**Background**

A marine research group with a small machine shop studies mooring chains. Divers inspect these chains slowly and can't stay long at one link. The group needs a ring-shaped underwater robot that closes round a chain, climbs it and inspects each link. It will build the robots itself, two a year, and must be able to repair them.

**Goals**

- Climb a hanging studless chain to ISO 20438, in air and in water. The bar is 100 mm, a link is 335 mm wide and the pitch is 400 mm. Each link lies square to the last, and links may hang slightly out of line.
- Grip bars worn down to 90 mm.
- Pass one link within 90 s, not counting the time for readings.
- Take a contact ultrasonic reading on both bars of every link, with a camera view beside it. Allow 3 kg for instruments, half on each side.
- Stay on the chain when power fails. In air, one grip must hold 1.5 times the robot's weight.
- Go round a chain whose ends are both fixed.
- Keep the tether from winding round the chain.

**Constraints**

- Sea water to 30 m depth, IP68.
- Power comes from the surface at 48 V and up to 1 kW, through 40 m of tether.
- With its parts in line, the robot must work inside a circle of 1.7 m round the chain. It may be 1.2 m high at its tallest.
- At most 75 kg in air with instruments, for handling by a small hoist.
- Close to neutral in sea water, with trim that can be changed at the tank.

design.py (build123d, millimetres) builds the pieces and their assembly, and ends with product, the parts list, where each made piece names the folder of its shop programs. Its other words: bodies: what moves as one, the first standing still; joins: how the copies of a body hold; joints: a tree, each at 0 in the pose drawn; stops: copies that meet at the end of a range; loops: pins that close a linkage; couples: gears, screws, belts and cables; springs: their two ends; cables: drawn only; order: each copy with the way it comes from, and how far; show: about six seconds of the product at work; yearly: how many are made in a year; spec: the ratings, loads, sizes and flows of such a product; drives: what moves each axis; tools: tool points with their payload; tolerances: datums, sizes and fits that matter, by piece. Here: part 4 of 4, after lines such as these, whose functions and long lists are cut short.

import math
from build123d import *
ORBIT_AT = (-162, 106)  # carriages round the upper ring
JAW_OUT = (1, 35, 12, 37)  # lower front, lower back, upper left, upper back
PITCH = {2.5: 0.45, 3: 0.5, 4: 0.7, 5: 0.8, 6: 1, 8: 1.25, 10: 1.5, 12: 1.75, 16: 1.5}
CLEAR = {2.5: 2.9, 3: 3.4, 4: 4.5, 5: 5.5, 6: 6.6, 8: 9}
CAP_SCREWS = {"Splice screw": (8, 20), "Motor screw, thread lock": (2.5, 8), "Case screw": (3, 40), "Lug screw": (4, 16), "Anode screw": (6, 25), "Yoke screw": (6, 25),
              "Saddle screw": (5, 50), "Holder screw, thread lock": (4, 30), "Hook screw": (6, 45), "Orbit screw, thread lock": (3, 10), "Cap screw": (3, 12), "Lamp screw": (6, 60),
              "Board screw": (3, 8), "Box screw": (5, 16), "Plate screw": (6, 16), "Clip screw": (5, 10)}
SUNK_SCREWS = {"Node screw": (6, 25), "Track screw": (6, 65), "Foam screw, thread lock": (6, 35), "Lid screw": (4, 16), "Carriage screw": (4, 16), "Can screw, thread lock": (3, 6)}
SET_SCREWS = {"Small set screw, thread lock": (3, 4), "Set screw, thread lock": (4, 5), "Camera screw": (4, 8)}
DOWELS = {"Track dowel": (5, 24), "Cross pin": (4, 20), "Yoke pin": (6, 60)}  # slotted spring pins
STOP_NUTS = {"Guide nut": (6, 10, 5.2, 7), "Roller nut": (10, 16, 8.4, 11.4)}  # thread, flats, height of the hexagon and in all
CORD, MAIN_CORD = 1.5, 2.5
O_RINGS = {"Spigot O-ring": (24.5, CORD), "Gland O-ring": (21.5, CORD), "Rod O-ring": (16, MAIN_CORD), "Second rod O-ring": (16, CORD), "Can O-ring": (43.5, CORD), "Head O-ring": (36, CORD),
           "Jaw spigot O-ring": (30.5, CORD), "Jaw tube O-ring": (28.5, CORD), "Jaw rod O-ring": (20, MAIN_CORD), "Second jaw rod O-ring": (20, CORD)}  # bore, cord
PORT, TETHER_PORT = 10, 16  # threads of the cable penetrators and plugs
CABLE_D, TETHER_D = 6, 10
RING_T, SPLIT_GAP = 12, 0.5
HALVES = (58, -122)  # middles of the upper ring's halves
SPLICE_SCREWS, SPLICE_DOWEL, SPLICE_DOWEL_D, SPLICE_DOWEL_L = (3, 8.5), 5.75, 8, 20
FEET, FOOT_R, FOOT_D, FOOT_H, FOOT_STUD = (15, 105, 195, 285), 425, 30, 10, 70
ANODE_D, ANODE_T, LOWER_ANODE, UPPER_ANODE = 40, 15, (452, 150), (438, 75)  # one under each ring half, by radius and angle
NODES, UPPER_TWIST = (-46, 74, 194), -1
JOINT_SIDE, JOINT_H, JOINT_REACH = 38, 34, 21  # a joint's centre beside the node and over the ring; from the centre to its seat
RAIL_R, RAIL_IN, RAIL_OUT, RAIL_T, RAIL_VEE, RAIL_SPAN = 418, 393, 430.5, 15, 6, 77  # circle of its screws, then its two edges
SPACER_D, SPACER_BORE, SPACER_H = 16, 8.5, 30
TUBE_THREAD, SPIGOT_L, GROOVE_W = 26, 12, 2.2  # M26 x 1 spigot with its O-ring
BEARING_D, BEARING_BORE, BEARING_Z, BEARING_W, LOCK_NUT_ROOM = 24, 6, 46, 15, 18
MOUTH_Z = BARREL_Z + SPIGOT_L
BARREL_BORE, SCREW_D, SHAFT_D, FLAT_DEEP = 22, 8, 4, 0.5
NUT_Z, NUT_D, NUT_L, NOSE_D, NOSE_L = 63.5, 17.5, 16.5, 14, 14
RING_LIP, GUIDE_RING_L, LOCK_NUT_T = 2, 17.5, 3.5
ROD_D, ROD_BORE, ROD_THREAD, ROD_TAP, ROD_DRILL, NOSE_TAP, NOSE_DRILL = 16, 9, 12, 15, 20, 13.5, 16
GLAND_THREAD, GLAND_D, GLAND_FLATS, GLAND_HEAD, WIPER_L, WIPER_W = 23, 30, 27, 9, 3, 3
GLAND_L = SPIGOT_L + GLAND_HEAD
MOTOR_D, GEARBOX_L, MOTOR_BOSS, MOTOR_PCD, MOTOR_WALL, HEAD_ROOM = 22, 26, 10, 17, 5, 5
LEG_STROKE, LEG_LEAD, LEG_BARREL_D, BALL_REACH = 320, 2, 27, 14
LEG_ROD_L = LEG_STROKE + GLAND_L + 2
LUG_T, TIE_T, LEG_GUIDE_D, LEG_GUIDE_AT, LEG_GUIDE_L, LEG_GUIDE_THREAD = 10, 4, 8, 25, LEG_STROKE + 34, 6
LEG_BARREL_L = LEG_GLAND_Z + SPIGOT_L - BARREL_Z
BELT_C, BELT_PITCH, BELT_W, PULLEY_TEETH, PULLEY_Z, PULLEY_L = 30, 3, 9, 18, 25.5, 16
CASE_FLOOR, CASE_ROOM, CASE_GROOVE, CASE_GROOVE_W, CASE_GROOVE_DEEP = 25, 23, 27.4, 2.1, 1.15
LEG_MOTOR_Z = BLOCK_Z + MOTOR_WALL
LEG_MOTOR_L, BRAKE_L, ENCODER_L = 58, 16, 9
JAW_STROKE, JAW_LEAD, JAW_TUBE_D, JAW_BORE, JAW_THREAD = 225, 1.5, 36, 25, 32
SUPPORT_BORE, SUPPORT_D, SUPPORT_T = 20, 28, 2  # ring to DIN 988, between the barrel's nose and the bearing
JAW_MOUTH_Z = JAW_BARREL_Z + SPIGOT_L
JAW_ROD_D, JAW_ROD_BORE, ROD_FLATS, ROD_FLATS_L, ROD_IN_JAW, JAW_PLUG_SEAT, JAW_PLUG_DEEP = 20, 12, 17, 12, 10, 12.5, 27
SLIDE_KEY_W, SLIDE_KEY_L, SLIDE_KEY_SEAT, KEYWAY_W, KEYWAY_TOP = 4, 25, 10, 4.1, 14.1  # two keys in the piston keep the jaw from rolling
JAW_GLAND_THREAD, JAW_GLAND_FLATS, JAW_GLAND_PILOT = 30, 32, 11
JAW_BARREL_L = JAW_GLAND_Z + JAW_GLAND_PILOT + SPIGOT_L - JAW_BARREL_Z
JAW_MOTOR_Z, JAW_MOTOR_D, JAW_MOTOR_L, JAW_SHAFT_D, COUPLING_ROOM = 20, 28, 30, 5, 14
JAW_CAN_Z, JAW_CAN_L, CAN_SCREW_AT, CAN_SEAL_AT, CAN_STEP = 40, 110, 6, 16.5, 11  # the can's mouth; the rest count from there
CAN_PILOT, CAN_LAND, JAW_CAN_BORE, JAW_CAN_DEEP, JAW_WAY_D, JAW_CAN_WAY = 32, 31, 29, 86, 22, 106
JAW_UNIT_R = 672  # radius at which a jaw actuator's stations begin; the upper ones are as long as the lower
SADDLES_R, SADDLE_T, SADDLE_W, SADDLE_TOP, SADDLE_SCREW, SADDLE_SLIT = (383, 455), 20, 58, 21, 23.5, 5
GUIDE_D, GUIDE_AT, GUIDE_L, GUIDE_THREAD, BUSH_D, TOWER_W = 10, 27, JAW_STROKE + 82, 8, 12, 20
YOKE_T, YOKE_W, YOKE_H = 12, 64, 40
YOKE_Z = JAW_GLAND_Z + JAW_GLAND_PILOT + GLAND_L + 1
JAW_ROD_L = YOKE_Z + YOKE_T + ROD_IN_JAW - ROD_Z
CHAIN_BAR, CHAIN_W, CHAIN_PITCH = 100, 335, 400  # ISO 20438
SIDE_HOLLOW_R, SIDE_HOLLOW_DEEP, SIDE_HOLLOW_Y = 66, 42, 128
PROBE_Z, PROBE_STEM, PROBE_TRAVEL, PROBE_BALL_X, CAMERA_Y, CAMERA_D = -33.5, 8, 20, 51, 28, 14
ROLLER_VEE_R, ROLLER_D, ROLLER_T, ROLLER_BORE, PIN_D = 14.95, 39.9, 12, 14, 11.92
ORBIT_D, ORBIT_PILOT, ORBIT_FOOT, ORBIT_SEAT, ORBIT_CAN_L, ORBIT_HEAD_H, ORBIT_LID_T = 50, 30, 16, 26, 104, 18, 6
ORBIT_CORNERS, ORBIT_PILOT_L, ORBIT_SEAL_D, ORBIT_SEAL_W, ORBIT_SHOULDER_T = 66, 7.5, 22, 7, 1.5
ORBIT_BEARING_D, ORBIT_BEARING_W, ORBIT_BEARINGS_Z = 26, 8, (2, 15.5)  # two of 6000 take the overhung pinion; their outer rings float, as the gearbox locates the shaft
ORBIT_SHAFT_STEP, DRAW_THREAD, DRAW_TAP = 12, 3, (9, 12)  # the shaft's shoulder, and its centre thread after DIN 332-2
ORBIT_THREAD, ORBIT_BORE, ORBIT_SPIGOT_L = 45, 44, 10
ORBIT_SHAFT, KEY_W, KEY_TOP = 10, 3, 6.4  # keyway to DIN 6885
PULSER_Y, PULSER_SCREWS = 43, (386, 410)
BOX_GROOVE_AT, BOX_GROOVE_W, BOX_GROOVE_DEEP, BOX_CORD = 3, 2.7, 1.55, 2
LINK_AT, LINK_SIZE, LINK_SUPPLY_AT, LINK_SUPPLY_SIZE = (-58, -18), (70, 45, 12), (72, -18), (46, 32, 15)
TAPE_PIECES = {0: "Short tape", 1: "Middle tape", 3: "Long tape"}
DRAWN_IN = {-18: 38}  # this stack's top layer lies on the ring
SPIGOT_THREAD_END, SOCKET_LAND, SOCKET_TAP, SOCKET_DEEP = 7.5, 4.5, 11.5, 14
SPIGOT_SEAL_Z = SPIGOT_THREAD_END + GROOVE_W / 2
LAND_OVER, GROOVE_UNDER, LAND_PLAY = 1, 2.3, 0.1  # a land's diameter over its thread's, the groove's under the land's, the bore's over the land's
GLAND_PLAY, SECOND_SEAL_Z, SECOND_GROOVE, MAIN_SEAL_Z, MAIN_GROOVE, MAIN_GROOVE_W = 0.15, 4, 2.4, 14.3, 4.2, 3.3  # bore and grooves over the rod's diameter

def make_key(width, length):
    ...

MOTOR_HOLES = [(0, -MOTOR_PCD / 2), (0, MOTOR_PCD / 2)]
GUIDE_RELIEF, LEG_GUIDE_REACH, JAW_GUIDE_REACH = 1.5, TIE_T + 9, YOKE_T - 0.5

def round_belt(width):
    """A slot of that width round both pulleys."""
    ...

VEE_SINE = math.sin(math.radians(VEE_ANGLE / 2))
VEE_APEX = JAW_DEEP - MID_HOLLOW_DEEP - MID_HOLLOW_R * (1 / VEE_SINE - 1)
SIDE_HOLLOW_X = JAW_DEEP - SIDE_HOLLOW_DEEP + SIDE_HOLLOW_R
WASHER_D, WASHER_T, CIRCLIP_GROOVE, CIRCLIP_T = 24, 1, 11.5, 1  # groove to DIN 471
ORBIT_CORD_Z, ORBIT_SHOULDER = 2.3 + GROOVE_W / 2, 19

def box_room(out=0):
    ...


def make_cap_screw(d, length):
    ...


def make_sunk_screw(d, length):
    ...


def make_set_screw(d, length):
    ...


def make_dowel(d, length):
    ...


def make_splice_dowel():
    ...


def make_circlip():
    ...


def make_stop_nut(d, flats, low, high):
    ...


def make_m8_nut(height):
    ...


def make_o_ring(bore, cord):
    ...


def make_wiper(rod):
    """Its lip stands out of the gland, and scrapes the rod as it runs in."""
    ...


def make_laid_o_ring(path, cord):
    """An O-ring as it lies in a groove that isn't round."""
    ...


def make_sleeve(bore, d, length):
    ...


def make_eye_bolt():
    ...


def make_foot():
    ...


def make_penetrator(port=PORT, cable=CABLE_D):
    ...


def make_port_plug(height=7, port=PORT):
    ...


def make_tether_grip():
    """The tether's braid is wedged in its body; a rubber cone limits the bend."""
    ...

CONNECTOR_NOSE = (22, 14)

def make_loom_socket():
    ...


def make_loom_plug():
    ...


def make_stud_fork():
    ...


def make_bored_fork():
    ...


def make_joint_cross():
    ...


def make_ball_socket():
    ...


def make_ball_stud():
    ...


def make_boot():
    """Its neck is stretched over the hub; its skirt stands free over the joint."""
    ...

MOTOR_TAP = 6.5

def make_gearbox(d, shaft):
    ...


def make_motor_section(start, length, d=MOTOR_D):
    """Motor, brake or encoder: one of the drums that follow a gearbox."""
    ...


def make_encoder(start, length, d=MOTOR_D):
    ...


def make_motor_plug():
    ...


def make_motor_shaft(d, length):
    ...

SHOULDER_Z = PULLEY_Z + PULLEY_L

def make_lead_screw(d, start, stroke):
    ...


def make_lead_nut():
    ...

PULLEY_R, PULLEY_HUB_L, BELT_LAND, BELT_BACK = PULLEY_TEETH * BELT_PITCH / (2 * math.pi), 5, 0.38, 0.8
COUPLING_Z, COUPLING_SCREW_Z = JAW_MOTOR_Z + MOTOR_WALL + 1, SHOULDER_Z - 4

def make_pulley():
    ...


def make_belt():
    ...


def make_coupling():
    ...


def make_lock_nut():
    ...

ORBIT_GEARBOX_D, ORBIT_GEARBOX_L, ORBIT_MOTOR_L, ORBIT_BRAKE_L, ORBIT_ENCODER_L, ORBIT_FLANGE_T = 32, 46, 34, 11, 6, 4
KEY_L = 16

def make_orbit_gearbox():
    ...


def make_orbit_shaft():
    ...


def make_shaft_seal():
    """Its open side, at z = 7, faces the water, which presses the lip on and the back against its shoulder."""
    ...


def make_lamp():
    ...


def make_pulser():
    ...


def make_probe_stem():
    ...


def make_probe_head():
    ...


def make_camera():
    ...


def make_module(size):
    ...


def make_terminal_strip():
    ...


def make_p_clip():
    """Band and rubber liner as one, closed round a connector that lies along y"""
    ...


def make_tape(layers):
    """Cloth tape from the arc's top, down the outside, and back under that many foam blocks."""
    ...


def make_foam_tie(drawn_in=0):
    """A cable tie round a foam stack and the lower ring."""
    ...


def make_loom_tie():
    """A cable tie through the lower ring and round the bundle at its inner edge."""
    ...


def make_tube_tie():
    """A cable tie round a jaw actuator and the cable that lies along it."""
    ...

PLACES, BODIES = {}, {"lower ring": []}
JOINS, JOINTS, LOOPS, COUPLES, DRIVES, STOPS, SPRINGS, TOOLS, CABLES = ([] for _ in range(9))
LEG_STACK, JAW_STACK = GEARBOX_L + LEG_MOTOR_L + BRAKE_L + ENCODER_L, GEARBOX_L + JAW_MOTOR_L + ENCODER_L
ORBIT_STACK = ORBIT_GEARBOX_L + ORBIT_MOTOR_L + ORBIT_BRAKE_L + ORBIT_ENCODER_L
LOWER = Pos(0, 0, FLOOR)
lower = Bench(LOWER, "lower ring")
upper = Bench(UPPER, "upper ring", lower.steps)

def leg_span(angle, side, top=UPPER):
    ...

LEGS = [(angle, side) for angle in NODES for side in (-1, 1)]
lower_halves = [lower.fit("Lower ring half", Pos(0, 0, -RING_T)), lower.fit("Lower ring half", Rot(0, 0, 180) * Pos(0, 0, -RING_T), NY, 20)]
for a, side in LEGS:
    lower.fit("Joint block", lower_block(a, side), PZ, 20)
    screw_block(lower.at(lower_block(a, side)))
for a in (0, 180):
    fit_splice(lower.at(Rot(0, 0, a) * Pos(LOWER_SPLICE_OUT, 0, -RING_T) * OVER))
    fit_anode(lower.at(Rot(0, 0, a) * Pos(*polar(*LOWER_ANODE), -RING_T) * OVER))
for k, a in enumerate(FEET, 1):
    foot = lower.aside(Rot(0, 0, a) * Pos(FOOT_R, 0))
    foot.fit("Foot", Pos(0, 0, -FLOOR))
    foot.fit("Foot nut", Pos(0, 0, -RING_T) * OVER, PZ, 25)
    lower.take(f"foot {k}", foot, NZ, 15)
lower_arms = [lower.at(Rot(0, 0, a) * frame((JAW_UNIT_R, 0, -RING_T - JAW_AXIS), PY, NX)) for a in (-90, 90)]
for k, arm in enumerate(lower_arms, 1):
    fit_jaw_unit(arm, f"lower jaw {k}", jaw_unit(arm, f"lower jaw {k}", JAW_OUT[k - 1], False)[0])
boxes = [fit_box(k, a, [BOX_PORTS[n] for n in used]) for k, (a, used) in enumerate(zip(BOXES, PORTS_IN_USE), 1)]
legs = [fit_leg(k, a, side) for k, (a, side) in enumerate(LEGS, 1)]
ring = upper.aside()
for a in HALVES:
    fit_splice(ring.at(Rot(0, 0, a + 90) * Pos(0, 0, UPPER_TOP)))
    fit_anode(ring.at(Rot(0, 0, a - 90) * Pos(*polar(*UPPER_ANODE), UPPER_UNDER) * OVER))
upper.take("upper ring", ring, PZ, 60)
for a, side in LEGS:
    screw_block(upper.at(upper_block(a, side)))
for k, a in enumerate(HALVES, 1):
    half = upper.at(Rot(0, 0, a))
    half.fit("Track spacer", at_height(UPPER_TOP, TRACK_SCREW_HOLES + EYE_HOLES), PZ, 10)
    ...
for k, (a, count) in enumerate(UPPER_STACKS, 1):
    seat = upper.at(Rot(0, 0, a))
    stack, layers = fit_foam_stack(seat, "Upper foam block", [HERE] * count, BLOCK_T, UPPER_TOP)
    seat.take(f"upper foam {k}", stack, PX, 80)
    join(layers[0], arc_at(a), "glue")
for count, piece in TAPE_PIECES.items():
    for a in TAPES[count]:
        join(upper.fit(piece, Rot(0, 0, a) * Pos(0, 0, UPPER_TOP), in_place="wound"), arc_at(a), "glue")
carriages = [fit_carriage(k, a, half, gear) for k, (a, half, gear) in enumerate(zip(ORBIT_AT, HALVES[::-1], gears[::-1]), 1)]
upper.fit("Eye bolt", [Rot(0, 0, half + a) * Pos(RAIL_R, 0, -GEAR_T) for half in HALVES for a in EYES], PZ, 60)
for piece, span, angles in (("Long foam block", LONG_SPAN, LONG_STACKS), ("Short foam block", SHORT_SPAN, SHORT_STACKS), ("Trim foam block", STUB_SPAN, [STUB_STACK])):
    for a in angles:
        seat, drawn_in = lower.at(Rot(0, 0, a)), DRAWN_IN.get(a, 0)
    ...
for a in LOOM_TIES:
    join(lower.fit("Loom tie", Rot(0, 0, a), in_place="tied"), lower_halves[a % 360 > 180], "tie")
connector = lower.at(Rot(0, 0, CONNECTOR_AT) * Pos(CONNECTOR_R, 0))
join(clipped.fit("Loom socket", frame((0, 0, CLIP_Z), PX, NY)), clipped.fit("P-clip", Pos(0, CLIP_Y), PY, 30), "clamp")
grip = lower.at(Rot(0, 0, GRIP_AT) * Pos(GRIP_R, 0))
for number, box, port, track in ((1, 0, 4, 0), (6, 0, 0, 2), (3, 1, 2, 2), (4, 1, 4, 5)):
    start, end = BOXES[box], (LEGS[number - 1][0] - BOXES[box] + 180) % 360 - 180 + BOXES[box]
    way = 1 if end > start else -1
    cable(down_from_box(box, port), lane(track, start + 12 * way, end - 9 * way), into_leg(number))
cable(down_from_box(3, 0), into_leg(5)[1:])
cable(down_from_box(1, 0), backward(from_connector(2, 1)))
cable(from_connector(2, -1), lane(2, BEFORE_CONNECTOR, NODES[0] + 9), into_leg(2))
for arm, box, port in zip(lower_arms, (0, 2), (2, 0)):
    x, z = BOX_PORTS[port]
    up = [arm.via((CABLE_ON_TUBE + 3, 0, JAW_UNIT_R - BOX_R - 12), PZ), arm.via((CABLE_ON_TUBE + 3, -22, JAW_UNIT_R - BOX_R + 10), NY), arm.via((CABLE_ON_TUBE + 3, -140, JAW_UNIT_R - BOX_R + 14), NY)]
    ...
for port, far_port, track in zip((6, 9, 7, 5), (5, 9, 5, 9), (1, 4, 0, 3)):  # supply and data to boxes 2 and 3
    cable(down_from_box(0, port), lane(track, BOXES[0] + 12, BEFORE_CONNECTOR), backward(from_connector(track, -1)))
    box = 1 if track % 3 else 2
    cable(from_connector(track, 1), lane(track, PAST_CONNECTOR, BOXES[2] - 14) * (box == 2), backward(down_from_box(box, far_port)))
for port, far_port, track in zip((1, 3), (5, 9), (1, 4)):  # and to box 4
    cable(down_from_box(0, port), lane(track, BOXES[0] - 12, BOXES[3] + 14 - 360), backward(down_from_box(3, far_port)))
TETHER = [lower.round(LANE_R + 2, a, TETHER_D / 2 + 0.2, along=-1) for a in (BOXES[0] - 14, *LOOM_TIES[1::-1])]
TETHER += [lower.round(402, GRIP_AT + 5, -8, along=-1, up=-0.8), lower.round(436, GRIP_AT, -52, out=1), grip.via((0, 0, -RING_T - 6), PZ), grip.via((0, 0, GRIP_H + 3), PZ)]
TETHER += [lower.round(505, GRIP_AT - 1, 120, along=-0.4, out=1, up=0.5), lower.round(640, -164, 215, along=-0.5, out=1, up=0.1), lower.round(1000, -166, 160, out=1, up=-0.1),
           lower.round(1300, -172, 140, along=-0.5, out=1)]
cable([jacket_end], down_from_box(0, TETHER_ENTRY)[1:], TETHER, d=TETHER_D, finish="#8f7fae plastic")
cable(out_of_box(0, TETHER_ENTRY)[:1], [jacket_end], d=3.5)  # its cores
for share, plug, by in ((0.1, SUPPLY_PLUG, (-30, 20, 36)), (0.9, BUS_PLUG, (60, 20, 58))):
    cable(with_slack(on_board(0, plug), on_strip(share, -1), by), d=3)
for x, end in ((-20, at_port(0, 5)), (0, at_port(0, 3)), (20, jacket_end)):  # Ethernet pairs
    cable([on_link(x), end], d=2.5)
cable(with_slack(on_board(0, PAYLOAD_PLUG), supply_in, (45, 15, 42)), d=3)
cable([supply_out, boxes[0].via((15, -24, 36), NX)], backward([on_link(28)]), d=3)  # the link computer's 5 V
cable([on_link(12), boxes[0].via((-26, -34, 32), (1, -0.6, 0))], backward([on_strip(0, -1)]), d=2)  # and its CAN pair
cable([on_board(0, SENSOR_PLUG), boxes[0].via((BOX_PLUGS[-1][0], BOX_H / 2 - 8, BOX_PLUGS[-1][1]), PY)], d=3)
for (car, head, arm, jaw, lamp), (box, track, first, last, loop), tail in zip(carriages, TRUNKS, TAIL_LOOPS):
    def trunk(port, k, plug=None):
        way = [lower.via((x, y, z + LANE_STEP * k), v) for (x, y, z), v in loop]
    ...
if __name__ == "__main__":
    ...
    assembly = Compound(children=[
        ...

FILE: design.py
        *(PLACES["Splice screw"] * make_cap_screw(*CAP_SCREWS["Splice screw"])),  # Splice screw
        *(PLACES["Motor screw, thread lock"] * make_cap_screw(*CAP_SCREWS["Motor screw, thread lock"])),  # Motor screw, thread lock
        *(PLACES["Case screw"] * make_cap_screw(*CAP_SCREWS["Case screw"])),  # Case screw
        *(PLACES["Lug screw"] * make_cap_screw(*CAP_SCREWS["Lug screw"])),  # Lug screw
        *(PLACES["Anode screw"] * make_cap_screw(*CAP_SCREWS["Anode screw"])),  # Anode screw
        *(PLACES["Yoke screw"] * make_cap_screw(*CAP_SCREWS["Yoke screw"])),  # Yoke screw
        *(PLACES["Saddle screw"] * make_cap_screw(*CAP_SCREWS["Saddle screw"])),  # Saddle screw
        *(PLACES["Holder screw, thread lock"] * make_cap_screw(*CAP_SCREWS["Holder screw, thread lock"])),  # Holder screw, thread lock
        *(PLACES["Hook screw"] * make_cap_screw(*CAP_SCREWS["Hook screw"])),  # Hook screw
        *(PLACES["Orbit screw, thread lock"] * make_cap_screw(*CAP_SCREWS["Orbit screw, thread lock"])),  # Orbit screw, thread lock
        *(PLACES["Cap screw"] * make_cap_screw(*CAP_SCREWS["Cap screw"])),  # Cap screw
        *(PLACES["Lamp screw"] * make_cap_screw(*CAP_SCREWS["Lamp screw"])),  # Lamp screw
        *(PLACES["Board screw"] * make_cap_screw(*CAP_SCREWS["Board screw"])),  # Board screw
        *(PLACES["Box screw"] * make_cap_screw(*CAP_SCREWS["Box screw"])),  # Box screw
        *(PLACES["Plate screw"] * make_cap_screw(*CAP_SCREWS["Plate screw"])),  # Plate screw
        *(PLACES["Clip screw"] * make_cap_screw(*CAP_SCREWS["Clip screw"])),  # Clip screw
        *(PLACES["Node screw"] * make_sunk_screw(*SUNK_SCREWS["Node screw"])),  # Node screw
        *(PLACES["Track screw"] * make_sunk_screw(*SUNK_SCREWS["Track screw"])),  # Track screw
        *(PLACES["Foam screw, thread lock"] * make_sunk_screw(*SUNK_SCREWS["Foam screw, thread lock"])),  # Foam screw, thread lock
        *(PLACES["Lid screw"] * make_sunk_screw(*SUNK_SCREWS["Lid screw"])),  # Lid screw
        *(PLACES["Carriage screw"] * make_sunk_screw(*SUNK_SCREWS["Carriage screw"])),  # Carriage screw
        *(PLACES["Can screw, thread lock"] * make_sunk_screw(*SUNK_SCREWS["Can screw, thread lock"])),  # Can screw, thread lock
        *(PLACES["Small set screw, thread lock"] * make_set_screw(*SET_SCREWS["Small set screw, thread lock"])),  # Small set screw, thread lock
        *(PLACES["Set screw, thread lock"] * make_set_screw(*SET_SCREWS["Set screw, thread lock"])),  # Set screw, thread lock
        *(PLACES["Camera screw"] * make_set_screw(*SET_SCREWS["Camera screw"])),  # Camera screw
        *(PLACES["Splice dowel"] * make_splice_dowel()),  # Splice dowel
        *(PLACES["Yoke pin"] * make_dowel(*DOWELS["Yoke pin"])),  # Yoke pin
        *(PLACES["Track dowel"] * make_dowel(*DOWELS["Track dowel"])),  # Track dowel
        *(PLACES["Cross pin"] * make_dowel(*DOWELS["Cross pin"])),  # Cross pin
        *(PLACES["Spigot O-ring"] * make_o_ring(*O_RINGS["Spigot O-ring"])),  # Spigot O-ring
        *(PLACES["Gland O-ring"] * make_o_ring(*O_RINGS["Gland O-ring"])),  # Gland O-ring
        *(PLACES["Rod O-ring"] * make_o_ring(*O_RINGS["Rod O-ring"])),  # Rod O-ring
        *(PLACES["Second rod O-ring"] * make_o_ring(*O_RINGS["Second rod O-ring"])),  # Second rod O-ring
        *(PLACES["Can O-ring"] * make_o_ring(*O_RINGS["Can O-ring"])),  # Can O-ring
        *(PLACES["Head O-ring"] * make_o_ring(*O_RINGS["Head O-ring"])),  # Head O-ring
        *(PLACES["Jaw spigot O-ring"] * make_o_ring(*O_RINGS["Jaw spigot O-ring"])),  # Jaw spigot O-ring
        *(PLACES["Jaw tube O-ring"] * make_o_ring(*O_RINGS["Jaw tube O-ring"])),  # Jaw tube O-ring
        *(PLACES["Jaw rod O-ring"] * make_o_ring(*O_RINGS["Jaw rod O-ring"])),  # Jaw rod O-ring
        *(PLACES["Second jaw rod O-ring"] * make_o_ring(*O_RINGS["Second jaw rod O-ring"])),  # Second jaw rod O-ring
        *(PLACES["Leg wiper"] * make_wiper(ROD_D)),  # Leg wiper
        *(PLACES["Jaw wiper"] * make_wiper(JAW_ROD_D)),  # Jaw wiper
        *(PLACES["Guide nut"] * make_stop_nut(*STOP_NUTS["Guide nut"])),  # Guide nut
        *(PLACES["Roller nut"] * make_stop_nut(*STOP_NUTS["Roller nut"])),  # Roller nut
        *(PLACES["Probe nut, thread lock"] * make_m8_nut(4)),  # Probe nut, thread lock
        *(PLACES["Foot nut"] * make_m8_nut(6.8)),  # Foot nut
        *(PLACES["Foot"] * make_foot()),  # Foot
        *(PLACES["Anode"] * make_sleeve(CLEAR[6], ANODE_D, ANODE_T)),  # Anode
        *(PLACES["Roller washer"] * make_sleeve(12, WASHER_D, WASHER_T)),  # Roller washer
        *(PLACES["Roller bush"] * make_sleeve(12, ROLLER_BORE + 0.08, ROLLER_T)),  # Roller bush
        *(PLACES["Circlip"] * make_circlip()),  # Circlip
        *(PLACES["Shaft bearing inner ring"] * make_sleeve(ORBIT_SHAFT, 15.1, ORBIT_BEARING_W)),  # Shaft bearing inner ring
        *(PLACES["Shaft bearing outer ring"] * make_sleeve(15.2, ORBIT_BEARING_D, ORBIT_BEARING_W)),  # Shaft bearing outer ring
        *(PLACES["Case O-ring"] * make_laid_o_ring(round_belt(CASE_GROOVE), CORD)),  # Case O-ring
        *(PLACES["Lid O-ring"] * make_laid_o_ring(box_room(BOX_GROOVE_AT), BOX_CORD)),  # Lid O-ring
        *(PLACES["Shaft seal"] * make_shaft_seal()),  # Shaft seal
        *(PLACES["Leg gearbox"] * make_gearbox(MOTOR_D, SHAFT_D)),  # Leg gearbox
        *(PLACES["Leg motor shaft"] * make_motor_shaft(SHAFT_D, LEG_MOTOR_Z - PULLEY_Z - 1)),  # Leg motor shaft
        *(PLACES["Leg motor"] * make_motor_section(GEARBOX_L, LEG_MOTOR_L)),  # Leg motor
        *(PLACES["Leg brake"] * make_motor_section(GEARBOX_L + LEG_MOTOR_L, BRAKE_L)),  # Leg brake
        *(PLACES["Leg encoder"] * make_encoder(LEG_STACK - ENCODER_L, ENCODER_L)),  # Leg encoder
        *(PLACES["Jaw gearbox"] * make_gearbox(JAW_MOTOR_D, JAW_SHAFT_D)),  # Jaw gearbox
        *(PLACES["Jaw motor shaft"] * make_motor_shaft(JAW_SHAFT_D, 13)),  # Jaw motor shaft
        *(PLACES["Jaw motor"] * make_motor_section(GEARBOX_L, JAW_MOTOR_L, JAW_MOTOR_D)),  # Jaw motor
        *(PLACES["Jaw encoder"] * make_encoder(JAW_STACK - ENCODER_L, ENCODER_L)),  # Jaw encoder
        *(PLACES["Orbit gearbox"] * make_orbit_gearbox()),  # Orbit gearbox
        *(PLACES["Orbit shaft"] * make_orbit_shaft()),  # Orbit shaft
        *(PLACES["Orbit motor"] * make_motor_section(ORBIT_GEARBOX_L, ORBIT_MOTOR_L, ORBIT_GEARBOX_D)),  # Orbit motor
        *(PLACES["Orbit brake"] * make_motor_section(ORBIT_GEARBOX_L + ORBIT_MOTOR_L, ORBIT_BRAKE_L, 28)),  # Orbit brake
        *(PLACES["Orbit encoder"] * make_encoder(ORBIT_STACK - ORBIT_ENCODER_L, ORBIT_ENCODER_L)),  # Orbit encoder
        *(PLACES["Motor plug"] * make_motor_plug()),  # Motor plug
        *(PLACES["Ball screw"] * make_lead_screw(SHAFT_D, PULLEY_Z + 1, LEG_STROKE)),  # Ball screw
        *(PLACES["Ball nut"] * make_lead_nut()),  # Ball nut
        *(PLACES["Lead screw"] * make_lead_screw(JAW_SHAFT_D, JAW_MOTOR_Z + 13.5, JAW_STROKE)),  # Lead screw
        *(PLACES["Lead nut"] * make_lead_nut()),  # Lead nut
        *(PLACES["Thrust bearing inner ring"] * make_sleeve(BEARING_BORE, 12, BEARING_W)),  # Thrust bearing inner ring
        *(PLACES["Thrust bearing outer ring"] * make_sleeve(12.1, BEARING_D, BEARING_W)),  # Thrust bearing outer ring
        *(PLACES["Lock nut, thread lock"] * make_lock_nut()),  # Lock nut, thread lock
        *(PLACES["Pulley"] * make_pulley()),  # Pulley
        *(PLACES["Belt"] * make_belt()),  # Belt
        *(PLACES["Coupling"] * make_coupling()),  # Coupling
        *(PLACES["Key"] * make_key(KEY_W, KEY_L)),  # Key
        *(PLACES["Slide key"] * make_key(SLIDE_KEY_W, SLIDE_KEY_L)),  # Slide key
        *(PLACES["Support ring"] * make_sleeve(SUPPORT_BORE, SUPPORT_D, SUPPORT_T)),  # Support ring
        *(PLACES["Guide bush"] * make_sleeve(GUIDE_D + 0.2, BUSH_D + 0.08, SADDLE_T)),  # Guide bush
        *(PLACES["Stud fork"] * make_stud_fork()),  # Stud fork
        *(PLACES["Joint cross"] * make_joint_cross()),  # Joint cross
        *(PLACES["Bored fork"] * make_bored_fork()),  # Bored fork
        *(PLACES["Ball socket"] * make_ball_socket()),  # Ball socket
        *(PLACES["Ball stud"] * make_ball_stud()),  # Ball stud
        *(PLACES["Boot"] * make_boot()),  # Boot
        *(PLACES["Penetrator"] * make_penetrator()),  # Penetrator
        *(PLACES["Port plug"] * make_port_plug()),  # Port plug
        *(PLACES["Tether penetrator"] * make_penetrator(TETHER_PORT, TETHER_D)),  # Tether penetrator
        *(PLACES["Large port plug"] * make_port_plug(port=TETHER_PORT)),  # Large port plug
        *(PLACES["Tether grip"] * make_tether_grip()),  # Tether grip
        *(PLACES["Loom socket"] * make_loom_socket()),  # Loom socket
        *(PLACES["Loom plug"] * make_loom_plug()),  # Loom plug
        *(PLACES["Depth sensor"] * make_port_plug(11)),  # Depth sensor
        *(PLACES["Eye bolt"] * make_eye_bolt()),  # Eye bolt
        *(PLACES["Lamp"] * make_lamp()),  # Lamp
        *(PLACES["Pulser"] * make_pulser()),  # Pulser
        *(PLACES["Probe stem"] * make_probe_stem()),  # Probe stem
        *(PLACES["Probe head"] * make_probe_head()),  # Probe head
        *(PLACES["Camera"] * make_camera()),  # Camera
        *(PLACES["Link computer"] * make_module(LINK_SIZE)),  # Link computer
        *(PLACES["Link supply"] * make_module(LINK_SUPPLY_SIZE)),  # Link supply
        *(PLACES["Terminal strip"] * make_terminal_strip()),  # Terminal strip
        *(PLACES["P-clip"] * make_p_clip()),  # P-clip
        *(PLACES["Short tape"] * make_tape(0)),  # Short tape
        *(PLACES["Middle tape"] * make_tape(1)),  # Middle tape
        *(PLACES["Long tape"] * make_tape(3)),  # Long tape
        *(PLACES["Foam tie"] * make_foam_tie()),  # Foam tie
        *(PLACES["Drawn-in foam tie"] * make_foam_tie(*DRAWN_IN.values())),  # Drawn-in foam tie
        *(PLACES["Tube tie"] * make_tube_tie()),  # Tube tie
        *(PLACES["Loom tie"] * make_loom_tie()),  # Loom tie
    ])


def thread(d, z0, z1, pitch=None, male=False, at=(0, 0)):
    return {"male": male, "d": d, "pitch": pitch or PITCH[d], "from": [*at, z0], "to": [*at, z1]}


def made(material, finish, *threads, **more):
    return {"material": material, "finish": finish, **({"threads": list(threads)} if threads else {}), **more}


def bought(name, material, finish, grams, *threads, **more):
    return {"bought": name, **made(material, finish, *threads, **more), "grams": grams}


ALUMINIUM, STEEL, ACETAL, RUBBER = "aluminium 6061-T6", "stainless steel 316", "acetal (POM)", "rubber NBR"
BRIGHT, BLACK, DARK, INOX = "aluminium", "#17171a anodised", "#3d3c40 anodised", "stainless steel"
ON_PORT, ON_LARGE_PORT = thread(PORT, 0, -8, male=True), thread(TETHER_PORT, 0, -8, male=True)
IN_NOSE = thread(NOSE_D, 0, NOSE_TAP, 1)


def on_spigot(d=TUBE_THREAD):
    return thread(d, 2, SPIGOT_THREAD_END, 1, True)


def in_socket(mouth, way=-1, at=(0, 0), d=TUBE_THREAD):
    return thread(d, mouth + way * SOCKET_LAND, mouth + way * SOCKET_TAP, 1, at=at)


MADE = {
    "Lower ring half": made(ALUMINIUM, "#5b6264 anodised"),
    "Upper ring half": made(ALUMINIUM, BRIGHT),
    "Splice plate": made(ALUMINIUM, BRIGHT),
    "Joint block": made(ALUMINIUM, BRIGHT),
    "Rail": made(ALUMINIUM, BRIGHT),
    "Gear arc": made(ALUMINIUM, BRIGHT),
    "Track spacer": made(ALUMINIUM, BRIGHT),
    "Belt case": made(ALUMINIUM, BLACK),
    "Bearing block": made(ALUMINIUM, BRIGHT, in_socket(MOUTH_Z), in_socket(MOUTH_Z, at=(BELT_C, 0))),
    "Leg barrel": made(ALUMINIUM, BRIGHT, on_spigot(), in_socket(LEG_BARREL_L, d=GLAND_THREAD)),
    "Leg can": made(ALUMINIUM, BRIGHT, on_spigot()),
    "Leg rod": made(STEEL, INOX, IN_NOSE, thread(ROD_THREAD, LEG_ROD_L, LEG_ROD_L - ROD_TAP)),
    "Leg rod plug": made(STEEL, INOX),
    "Leg guide rod": made(STEEL, INOX, thread(LEG_GUIDE_THREAD, GUIDE_RELIEF, LEG_GUIDE_REACH, male=True)),
    "Guide lug": made(ALUMINIUM, DARK),
    "Tie plate": made(STEEL, INOX),
    "Leg gland": made(ACETAL, "black plastic", on_spigot(GLAND_THREAD)),
    "Guide ring": made(ACETAL, "white plastic"),
    "Bulkhead": made(ALUMINIUM, BRIGHT, in_socket(JAW_MOUTH_Z, d=JAW_THREAD)),
    "Jaw barrel": made(ALUMINIUM, BRIGHT, on_spigot(JAW_THREAD), in_socket(JAW_BARREL_L, d=JAW_GLAND_THREAD)),
    "Jaw can": made(ALUMINIUM, BRIGHT),
    "Jaw rod": made("duplex stainless steel 1.4462", INOX, IN_NOSE),
    "Jaw rod plug": made(STEEL, INOX),
    "Jaw piston": made("phosphor bronze", "bronze"),
    "Jaw gland": made(ACETAL, "black plastic", on_spigot(JAW_GLAND_THREAD)),
    "Jaw guide rod": made(STEEL, INOX, thread(GUIDE_THREAD, GUIDE_RELIEF, JAW_GUIDE_REACH, male=True)),
    "Saddle": made(ALUMINIUM, BRIGHT),
    "Tail saddle": made(ALUMINIUM, BRIGHT),
    "Yoke": made(ALUMINIUM, BRIGHT, thread(GUIDE_THREAD, 0, YOKE_T, at=(0, GUIDE_AT))),
    "Jaw": made(ALUMINIUM, BRIGHT),
    "Probe holder": made(ACETAL, "black plastic"),
    "Probe spring": made("stainless steel 304", INOX),
    "Carriage plate": made(ALUMINIUM, BRIGHT),
    "Hook": made(ALUMINIUM, BRIGHT),
    "Slide pad": made("phenolic laminate", "#6b4a2b plastic"),
    "Roller": made(STEEL, INOX),
    "Roller pin": made(STEEL, INOX),
    "Eccentric pin": made(STEEL, INOX),
    "Orbit base": made(ALUMINIUM, BLACK, thread(ORBIT_THREAD, ORBIT_FOOT + SOCKET_LAND, ORBIT_SEAT, 1, True)),
    "Bearing spacer": made(ALUMINIUM, BRIGHT),
    "Orbit can": made(ALUMINIUM, BLACK, in_socket(0, 1, d=ORBIT_THREAD), in_socket(ORBIT_CAN_L, d=ORBIT_THREAD)),
    "Orbit head": made(ALUMINIUM, BRIGHT, thread(ORBIT_THREAD, -SOCKET_LAND, -ORBIT_SPIGOT_L, 1, True)),
    "Orbit lid": made(ALUMINIUM, DARK),
    "Pinion": made(STEEL, INOX),

    "Lamp post": made(ALUMINIUM, BRIGHT),
    "Box": made(ALUMINIUM, BRIGHT),
    "Box lid": made(ALUMINIUM, DARK),
    "Box plate": made(ALUMINIUM, BRIGHT),
    "Drive board": made("FR4", "green plastic"),
    "Foam arc": made("foam", "#ead9a0 plastic"),
    "Upper foam block": made("foam", "#ead9a0 plastic"),
    "Long foam block": made("foam", "#cfc48e plastic"),
    "Short foam block": made("foam", "#cfc48e plastic"),
    "Trim foam block": made("foam", "#cfc48e plastic"),
    "Shaft spacer": made(ALUMINIUM, BRIGHT),
}

LEG_DRIVE = "brushless planetary gear motor 22 mm, 48 V 60 W, 12:1, 0.45 N m at 600 rpm, 0.9 N m peak, with spring brake 0.1 N m and multi-turn absolute encoder"
JAW_DRIVE = "brushless planetary gear motor 28 mm, 48 V 60 W, 24:1, 0.75 N m at 600 rpm, 1.5 N m peak, with multi-turn absolute encoder"
ORBIT_DRIVE = "brushless planetary gear motor 32 mm, 48 V 50 W, high-torque gear 100:1, 7.5 N m at 35 rpm, 14 N m peak, with spring brake 0.2 N m and multi-turn absolute encoder"
BALL_SCREW, LEAD_SCREW = "ball screw 8 x 2 with threaded nut, ends machined", "lead screw Tr8 x 1.5 with threaded bronze nut, ends machined"
THRUST, UNIVERSAL, BALL_JOINT = "axial angular contact ball bearing ZKLN 0624, 6 x 24 x 15", "universal joint 10 x 22, one hub with an M10 stud", "axial ball joint 16, M12 and M10"
PROBE = "ultrasonic probe 5 MHz on a ball gimbal, M8 stem"
IN_GEARBOX = [thread(2.5, 0, -MOTOR_TAP, at=p) for p in MOTOR_HOLES]
ON_SCREW, ON_NUT = thread(BEARING_BORE, SHOULDER_Z, BEARING_Z, 0.5, True), thread(NOSE_D, NUT_L, NUT_L + NOSE_L, 1, True)


def across_hub(z, r, shaft):
    return {"male": False, "d": 3, "pitch": PITCH[3], "from": [0, r, z], "to": [0, shaft / 2 - FLAT_DEEP, z]}


BOUGHT = {
    **{name: {"bought": f"ISO4762 M{d}x{length}", "material": STEEL, "finish": INOX} for name, (d, length) in CAP_SCREWS.items()},
    **{name: {"bought": f"ISO10642 M{d}x{length}", "material": STEEL, "finish": INOX} for name, (d, length) in SUNK_SCREWS.items()},
    **{name: {"bought": f"ISO4026 M{d}x{length}", "material": STEEL, "finish": INOX} for name, (d, length) in SET_SCREWS.items()},
    **{name: bought(f"slotted spring pin ISO 8752 {d} x {length}, stainless", "stainless spring steel 301", INOX, round(0.0037 * d * d * length, 1)) for name, (d, length) in DOWELS.items()},
    **{name: {"bought": f"ORING {bore}x{cord}", "material": RUBBER} for name, (bore, cord) in O_RINGS.items()},
    **{name: {"bought": f"ISO7040 M{d}", "material": STEEL, "finish": INOX} for name, (d, *_) in STOP_NUTS.items()},
    "Probe nut, thread lock": {"bought": "ISO4035 M8", "material": STEEL, "finish": INOX},
    "Foot nut": {"bought": "ISO4032 M8", "material": STEEL, "finish": INOX},
    "Splice dowel": {"bought": f"ISO2338 {SPLICE_DOWEL_D}x{SPLICE_DOWEL_L}", "material": STEEL, "finish": INOX},
    "Foot": bought("levelling foot M8 x 70, base 30", STEEL, "black plastic", 32, thread(8, FOOT_H, FOOT_H + FOOT_STUD, male=True)),
    "Anode": bought("zinc disc anode 40 x 15, for M6", "zinc", "zinc steel", 130),
    "Roller washer": bought("polymer thrust washer 12 x 24 x 1, for use under water", "PPS-GF40", "#77787a plastic", 0.6),
    "Roller bush": bought("polymer plain bush 12 x 14 x 12, for use under water", "PPS-GF40", "#77787a plastic", 0.8),
    "Circlip": bought("shaft circlip DIN 471 12 x 1, groove 11.5 x 1.1, stainless", "stainless spring steel 301", INOX, 0.5, flexible=True),
    "Support ring": bought("support ring DIN 988 20 x 28 x 2", "spring steel", "steel", 4.7),
    "Leg wiper": bought("rod wiper 16 x 22 x 3 NBR", RUBBER, "black rubber", 1),
    "Jaw wiper": bought("rod wiper 20 x 26 x 3 NBR", RUBBER, "black rubber", 1.2),
    "Shaft bearing inner ring": {"bought": "BEARING 6000"},
    "Shaft bearing outer ring": {"bought": "BEARING 6000"},
    "Case O-ring": bought("O-ring 45 x 1.5 NBR", RUBBER, "black rubber", 0.3),
    "Lid O-ring": bought("O-ring 190 x 2 NBR", RUBBER, "black rubber", 2.3),
    "Shaft seal": bought("pressure shaft seal BABSL 10 x 22 x 7 NBR, 10 bar", RUBBER, "black rubber", 4),
    "Leg gearbox": bought(LEG_DRIVE, STEEL, INOX, 65, *IN_GEARBOX),
    "Leg motor shaft": bought(LEG_DRIVE, STEEL, INOX, 3),
    "Leg motor": bought(LEG_DRIVE, STEEL, "blackened steel", 125),
    "Leg brake": bought(LEG_DRIVE, STEEL, INOX, 30),
    "Leg encoder": bought(LEG_DRIVE, "PBT-GF30", "black plastic", 8),
    "Jaw gearbox": bought(JAW_DRIVE, STEEL, INOX, 100, *IN_GEARBOX),
    "Jaw motor shaft": bought(JAW_DRIVE, STEEL, INOX, 3.5),
    "Jaw motor": bought(JAW_DRIVE, STEEL, "blackened steel", 100),
    "Jaw encoder": bought(JAW_DRIVE, "PBT-GF30", "black plastic", 8),
    "Orbit gearbox": bought(ORBIT_DRIVE, STEEL, INOX, 260),
    "Orbit shaft": bought(ORBIT_DRIVE, STEEL, INOX, 38, thread(DRAW_THREAD, 0, DRAW_TAP[0])),
    "Orbit motor": bought(ORBIT_DRIVE, STEEL, "blackened steel", 150),
    "Orbit brake": bought(ORBIT_DRIVE, STEEL, INOX, 40),
    "Orbit encoder": bought(ORBIT_DRIVE, "PBT-GF30", "black plastic", 8),
    "Motor plug": bought("keyed crimp plug, 10 poles, 3 A", "PA6", "white plastic", 1),
    "Ball screw": bought(BALL_SCREW, "bearing steel 100Cr6", "steel", 145, ON_SCREW),
    "Ball nut": bought(BALL_SCREW, "bearing steel 100Cr6", "steel", 35, ON_NUT),
    "Lead screw": bought(LEAD_SCREW, STEEL, INOX, 95, ON_SCREW),
    "Lead nut": bought(LEAD_SCREW, "phosphor bronze", "bronze", 40, ON_NUT),
    "Thrust bearing inner ring": bought(THRUST, "bearing steel 100Cr6", "steel", 8),
    "Thrust bearing outer ring": bought(THRUST, "bearing steel 100Cr6", "steel", 22),
    "Lock nut, thread lock": bought("thin nut M6 x 0.5", "steel C45", "blackened steel", 1.5, thread(BEARING_BORE, 0, LOCK_NUT_T, 0.5)),
    "Pulley": bought("timing pulley HTD 3M, 3 mm pitch, 18 teeth, 9 wide, 4 mm D bore", ALUMINIUM, BRIGHT, 8, across_hub(PULLEY_HUB_L / 2, 7, SHAFT_D)),
    "Belt": bought("timing belt HTD 114-3M-9, 3 mm pitch", "rubber CR", "black rubber", 2.5),
    "Coupling": bought("rigid coupling 12 x 15.5, 5 mm D bore", STEEL, INOX, 11, across_hub(COUPLING_SCREW_Z - COUPLING_Z, 6, JAW_SHAFT_D)),
    "Key": bought("parallel key DIN 6885 A 3 x 3 x 16", STEEL, INOX, 1),
    "Slide key": bought("parallel key DIN 6885 A 4 x 4 x 25", STEEL, INOX, 3),
    "Guide bush": bought("polymer plain bush 10 x 12 x 20", ACETAL, "#d9c45a plastic", 1),
    "Stud fork": bought(UNIVERSAL, STEEL, "blackened steel", 42, thread(10, JOINT_REACH, JOINT_REACH + 10, male=True)),
    "Joint cross": bought(UNIVERSAL, STEEL, "blackened steel", 13),
    "Bored fork": bought(UNIVERSAL, STEEL, "blackened steel", 30),
    "Ball socket": bought(BALL_JOINT, STEEL, INOX, 52, thread(ROD_THREAD, -BALL_REACH, -BALL_REACH - 16, male=True)),
    "Ball stud": bought(BALL_JOINT, STEEL, INOX, 32, thread(10, JOINT_REACH, JOINT_REACH + 10, male=True)),
    "Boot": bought("rubber boot for joints of 22 mm", "rubber CR", "black rubber", 8),  # a guard, and no seal: the joints run wet
    "Penetrator": bought("cable penetrator M10 with seal and grip, for 6 mm cable", ALUMINIUM, BRIGHT, 5, ON_PORT),
    "Port plug": bought("blanking plug M10 with seal", STEEL, INOX, 13, ON_PORT),
    "Tether penetrator": bought("cable penetrator M16 x 1.5 with seal and grip, for 10 mm cable", ALUMINIUM, BRIGHT, 11, ON_LARGE_PORT),
    "Large port plug": bought("blanking plug M16 x 1.5 with seal", STEEL, INOX, 29, ON_LARGE_PORT),
    "Tether grip": bought("cable grip M16 x 1.5 with braid wedge and bend restrictor, for 10 mm tether, 5 kN", STEEL, "black rubber", 90, thread(TETHER_PORT, 0, -RING_T, male=True)),
    "Loom socket": bought("wet-mate in-line socket, 25 poles, 10 A, moulded onto its cables", "rubber CR", "black rubber", 65, thread(CONNECTOR_NOSE[0], 0, CONNECTOR_NOSE[1] + 2, 1.5)),
    "Loom plug": bought("wet-mate in-line plug with locking sleeve, 25 poles, 10 A, moulded onto its cables", "rubber CR", "black rubber", 80, thread(CONNECTOR_NOSE[0], 0, -CONNECTOR_NOSE[1], 1.5, True)),
    "Depth sensor": bought("depth sensor M10 with seal, 30 bar, 3.3 V", STEEL, INOX, 18, ON_PORT),
    "Eye bolt": bought("eye bolt M8 x 55, eye to DIN 580", STEEL, INOX, 65, thread(8, 0, -RAIL_T - SPACER_H - 10, male=True)),
    "Lamp": bought("potted LED light bar 48 V 10 W", ALUMINIUM, "white paint", 130),
    "Pulser": bought("potted ultrasonic pulser and camera hub, 48 V 5 W", ALUMINIUM, BRIGHT, 60,
                     *[thread(4, 0, 10, at=(x - sum(PULSER_SCREWS) / 2, 0)) for x in PULSER_SCREWS]),
    "Probe stem": bought(PROBE, STEEL, INOX, 26, thread(PROBE_STEM, -6, 0, male=True)),
    "Probe head": bought(PROBE, STEEL, "black plastic", 10),
    "Camera": bought("underwater camera 14 mm, 5 V 1 W", STEEL, INOX, 20),
    "Link computer": bought("link computer with Ethernet switch, CAN and inclinometer, 5 V 2 W", ALUMINIUM, DARK, 55),
    "Link supply": bought("potted DC-DC converter, 36 to 72 V in, 5 V 3 A out", ALUMINIUM, DARK, 40),
    "Terminal strip": bought("terminal strip, 6 poles, 4 mm2, 450 V, 32 A", "PA6", "white plastic", 23),
    "P-clip": bought("P-clip 28 mm, band 12 wide, rubber-lined stainless steel, M5", STEEL, INOX, 13),
    **{name: bought("cloth tape, 50 mm wide", "fabric", "#7d7a80 plastic", 1.5 + layers, flexible=True) for layers, name in TAPE_PIECES.items()},
    "Foam tie": bought("cable tie 4.8 x 650", "PA6", "#e8e6dc plastic", 3, flexible=True),
    "Drawn-in foam tie": bought("cable tie 4.8 x 650", "PA6", "#e8e6dc plastic", 3, flexible=True),
    "Tube tie": bought("cable tie 4.8 x 200", "PA6", "black plastic", 1, flexible=True),
    "Loom tie": bought("releasable cable tie 3.6 x 140", "PA6", "black plastic", 0.6, flexible=True),
}


def level(height):
    """The legs' moves that bring the upper ring over the lower one, at that height."""
    return {f"leg {k}": round(leg_span(a, side, LOWER * Pos(0, 0, height) * Rot(0, 0, -UPPER_TWIST)).length - leg_span(a, side).length, 2) for k, (a, side) in enumerate(LEGS, 1)}


def jaws(ring, out):
    return {f"{ring} jaw {k}": out - JAW_OUT[k - 1 + 2 * (ring == "upper")] for k in (1, 2)}


def orbits(angle):
    return {f"orbit {k}": half + angle - start for k, (half, start) in enumerate(zip(HALVES[::-1], ORBIT_AT), 1)}


# A step along the chain. Each link lies square to the last, so the lower jaws take the straight flanks of one edge on and of the next face on: the robot never turns, nor does its tether.
# The upper jaws take every link edge on. Their carriages stay opposite each other and run only with the jaws open: a quarter turn at one step, and back at the next.
# A pair closes with 1600 N, and its screws hold without power. Each jaw bears in two places, and its keyed rod takes the tilt. Without power, slackening its saddles frees a jaw.
# The robot's weight eases the upper pair: it follows up to 1800 N as the legs hand the weight over, before the lower pair opens, and backs off as far when they hand it back.
# Most of the foam lies low, so the robot doesn't right itself: it is closed round the chain in air, and one pair of jaws always holds.
JAW_HOME, BAR_AT = JAW_UNIT_R - YOKE_Z - YOKE_T, (CHAIN_W - CHAIN_BAR) / 2
EDGE_ON = round(JAW_HOME - BAR_AT - VEE_APEX - CHAIN_BAR / 2 / VEE_SINE, 1)
FACE_ON = round(JAW_HOME - SIDE_HOLLOW_X + math.sqrt((SIDE_HOLLOW_R - CHAIN_BAR / 2) ** 2 - (SIDE_HOLLOW_Y - BAR_AT) ** 2), 1)
OPEN, LOW = 10, 392
IN_LINE = 90 - HALVES[0] + UPPER_TWIST  # with the lower jaws

# The upper jaws run out once the carriages face each other; a carriage runs to its ends once the jaws are back and the other stands mid-rail.
for joint in JOINTS:
    if joint["name"] in jaws("upper", 0):
        joint["after"] = orbits(0)
    elif joint["name"] in orbits(0):
        joint["after"] = {**jaws("upper", 0), **{name: move for name, move in orbits(0).items() if name != joint["name"]}}


def held(d, z, size, ra=1.6, x=0):
    return {"at": [x, 0, z], "d": round(d, 2), "size": size, "ra": ra}


def spigot_fits(d, seal=SPIGOT_SEAL_Z, way=1):
    return [held(d + LAND_OVER - GROOVE_UNDER, seal, "h9"), held(d + LAND_OVER, seal + way * GROOVE_W, "h9")]


def socket_fit(d, mouth, way=-1, x=0):
    return held(d + LAND_OVER + LAND_PLAY, mouth + way * SOCKET_LAND / 2, "H9", x=x)


def gland_fits(rod, d):
    return spigot_fits(d) + [held(rod + GLAND_PLAY, SPIGOT_SEAL_Z, "H9"), held(rod + SECOND_GROOVE, SECOND_SEAL_Z, "H9"), held(rod + MAIN_GROOVE, MAIN_SEAL_Z, "H9"),
                             held(rod + 2 * WIPER_W, GLAND_L - WIPER_L / 2, "H9")]


THRUST_SEAT = held(BEARING_D, BEARING_Z + 5, "H7")
FITS = {  # seats of bearings and seals, and pilots
    "Bearing block": [THRUST_SEAT, socket_fit(TUBE_THREAD, MOUTH_Z), socket_fit(TUBE_THREAD, MOUTH_Z, x=BELT_C), held(MOTOR_BOSS, LEG_MOTOR_Z - 1, "H8", x=BELT_C)],
    "Leg barrel": spigot_fits(TUBE_THREAD) + [socket_fit(GLAND_THREAD, LEG_BARREL_L)],
    "Leg can": spigot_fits(TUBE_THREAD),
    "Leg gland": gland_fits(ROD_D, GLAND_THREAD),
    "Leg rod": [held(ROD_D, LEG_ROD_L / 2, "h7", 0.4)],
    "Bulkhead": [THRUST_SEAT, socket_fit(JAW_THREAD, JAW_MOUTH_Z), held(MOTOR_BOSS, JAW_MOTOR_Z + 1, "H8"), held(CAN_PILOT, JAW_CAN_Z - 1, "h9"),
                 *spigot_fits(CAN_LAND - LAND_OVER, JAW_CAN_Z - CAN_SEAL_AT)],
    "Jaw barrel": spigot_fits(JAW_THREAD) + [socket_fit(JAW_GLAND_THREAD, JAW_BARREL_L)],
    "Jaw can": [held(CAN_PILOT + LAND_PLAY, 1, "H9"), held(CAN_LAND + LAND_PLAY, CAN_SEAL_AT, "H9")],
    "Jaw gland": gland_fits(JAW_ROD_D, JAW_GLAND_THREAD),
    "Jaw rod": [held(JAW_ROD_D, JAW_ROD_L / 2, "h7", 0.4), *[{"at": [side * ROD_FLATS / 2, 0, ROD_FLATS_L / 2], "place": 0.03} for side in (1, -1)]],
    "Orbit base": [held(ORBIT_BEARING_D, ORBIT_BEARINGS_Z[1], "H7"), held(ORBIT_SEAL_D, -ORBIT_SEAL_W / 2, "H8"), held(ORBIT_PILOT - 0.05, -ORBIT_PILOT_L / 2, "h8"),
                   *spigot_fits(ORBIT_THREAD, ORBIT_FOOT + ORBIT_CORD_Z, -1)],
    "Orbit can": [socket_fit(ORBIT_THREAD, 0, 1), socket_fit(ORBIT_THREAD, ORBIT_CAN_L)],
    "Orbit head": spigot_fits(ORBIT_THREAD, -ORBIT_CORD_Z),
    "Roller": [held(ROLLER_BORE, 0, "H7")],
}

product = {
    "name": "Underwater chain-climbing inspection robot",
    "yearly": 2,
    "pieces": {**{name: {"folder": name.lower().replace(" ", "_"), **piece} for name, piece in MADE.items()}, **BOUGHT},
    "bodies": BODIES,
    "joins": JOINS,
    "joints": JOINTS,
    "stops": STOPS,
    "loops": LOOPS,
    "couples": COUPLES,
    "drives": DRIVES,
    "tools": TOOLS,
    "springs": SPRINGS,
    "cables": CABLES,
    "order": lower.steps,
    "show": [
        {"move": {**level(LOW), **jaws("lower", EDGE_ON), **jaws("upper", OPEN), **orbits(IN_LINE)}, "seconds": 0.9},
        {"move": level(LOW + CHAIN_PITCH), "seconds": 0.9},
        {"move": jaws("upper", EDGE_ON), "seconds": 0.4},
        {"move": jaws("lower", OPEN), "seconds": 0.4},
        {"move": level(LOW), "seconds": 0.9},
        {"move": jaws("lower", FACE_ON), "seconds": 0.6},
        {"move": jaws("upper", OPEN), "seconds": 0.4},
        {"light": True, "move": {**level(LOW + CHAIN_PITCH), **orbits(IN_LINE - 90)}, "seconds": 1.2},
        {"move": jaws("upper", EDGE_ON), "seconds": 0.4},
    ],
    "tolerances": {
        **{name: {"general": "ISO 2768-mK", "features": features} for name, features in FITS.items()},
        "together": [["Rail", "Gear arc"], ["Splice plate", "Lower ring half"], ["Splice plate", "Upper ring half"]],
    },
    "spec": {"grams": 66000, "depth_m": 30, "volts": 48, "watts": 1000, "ip": 68},
}
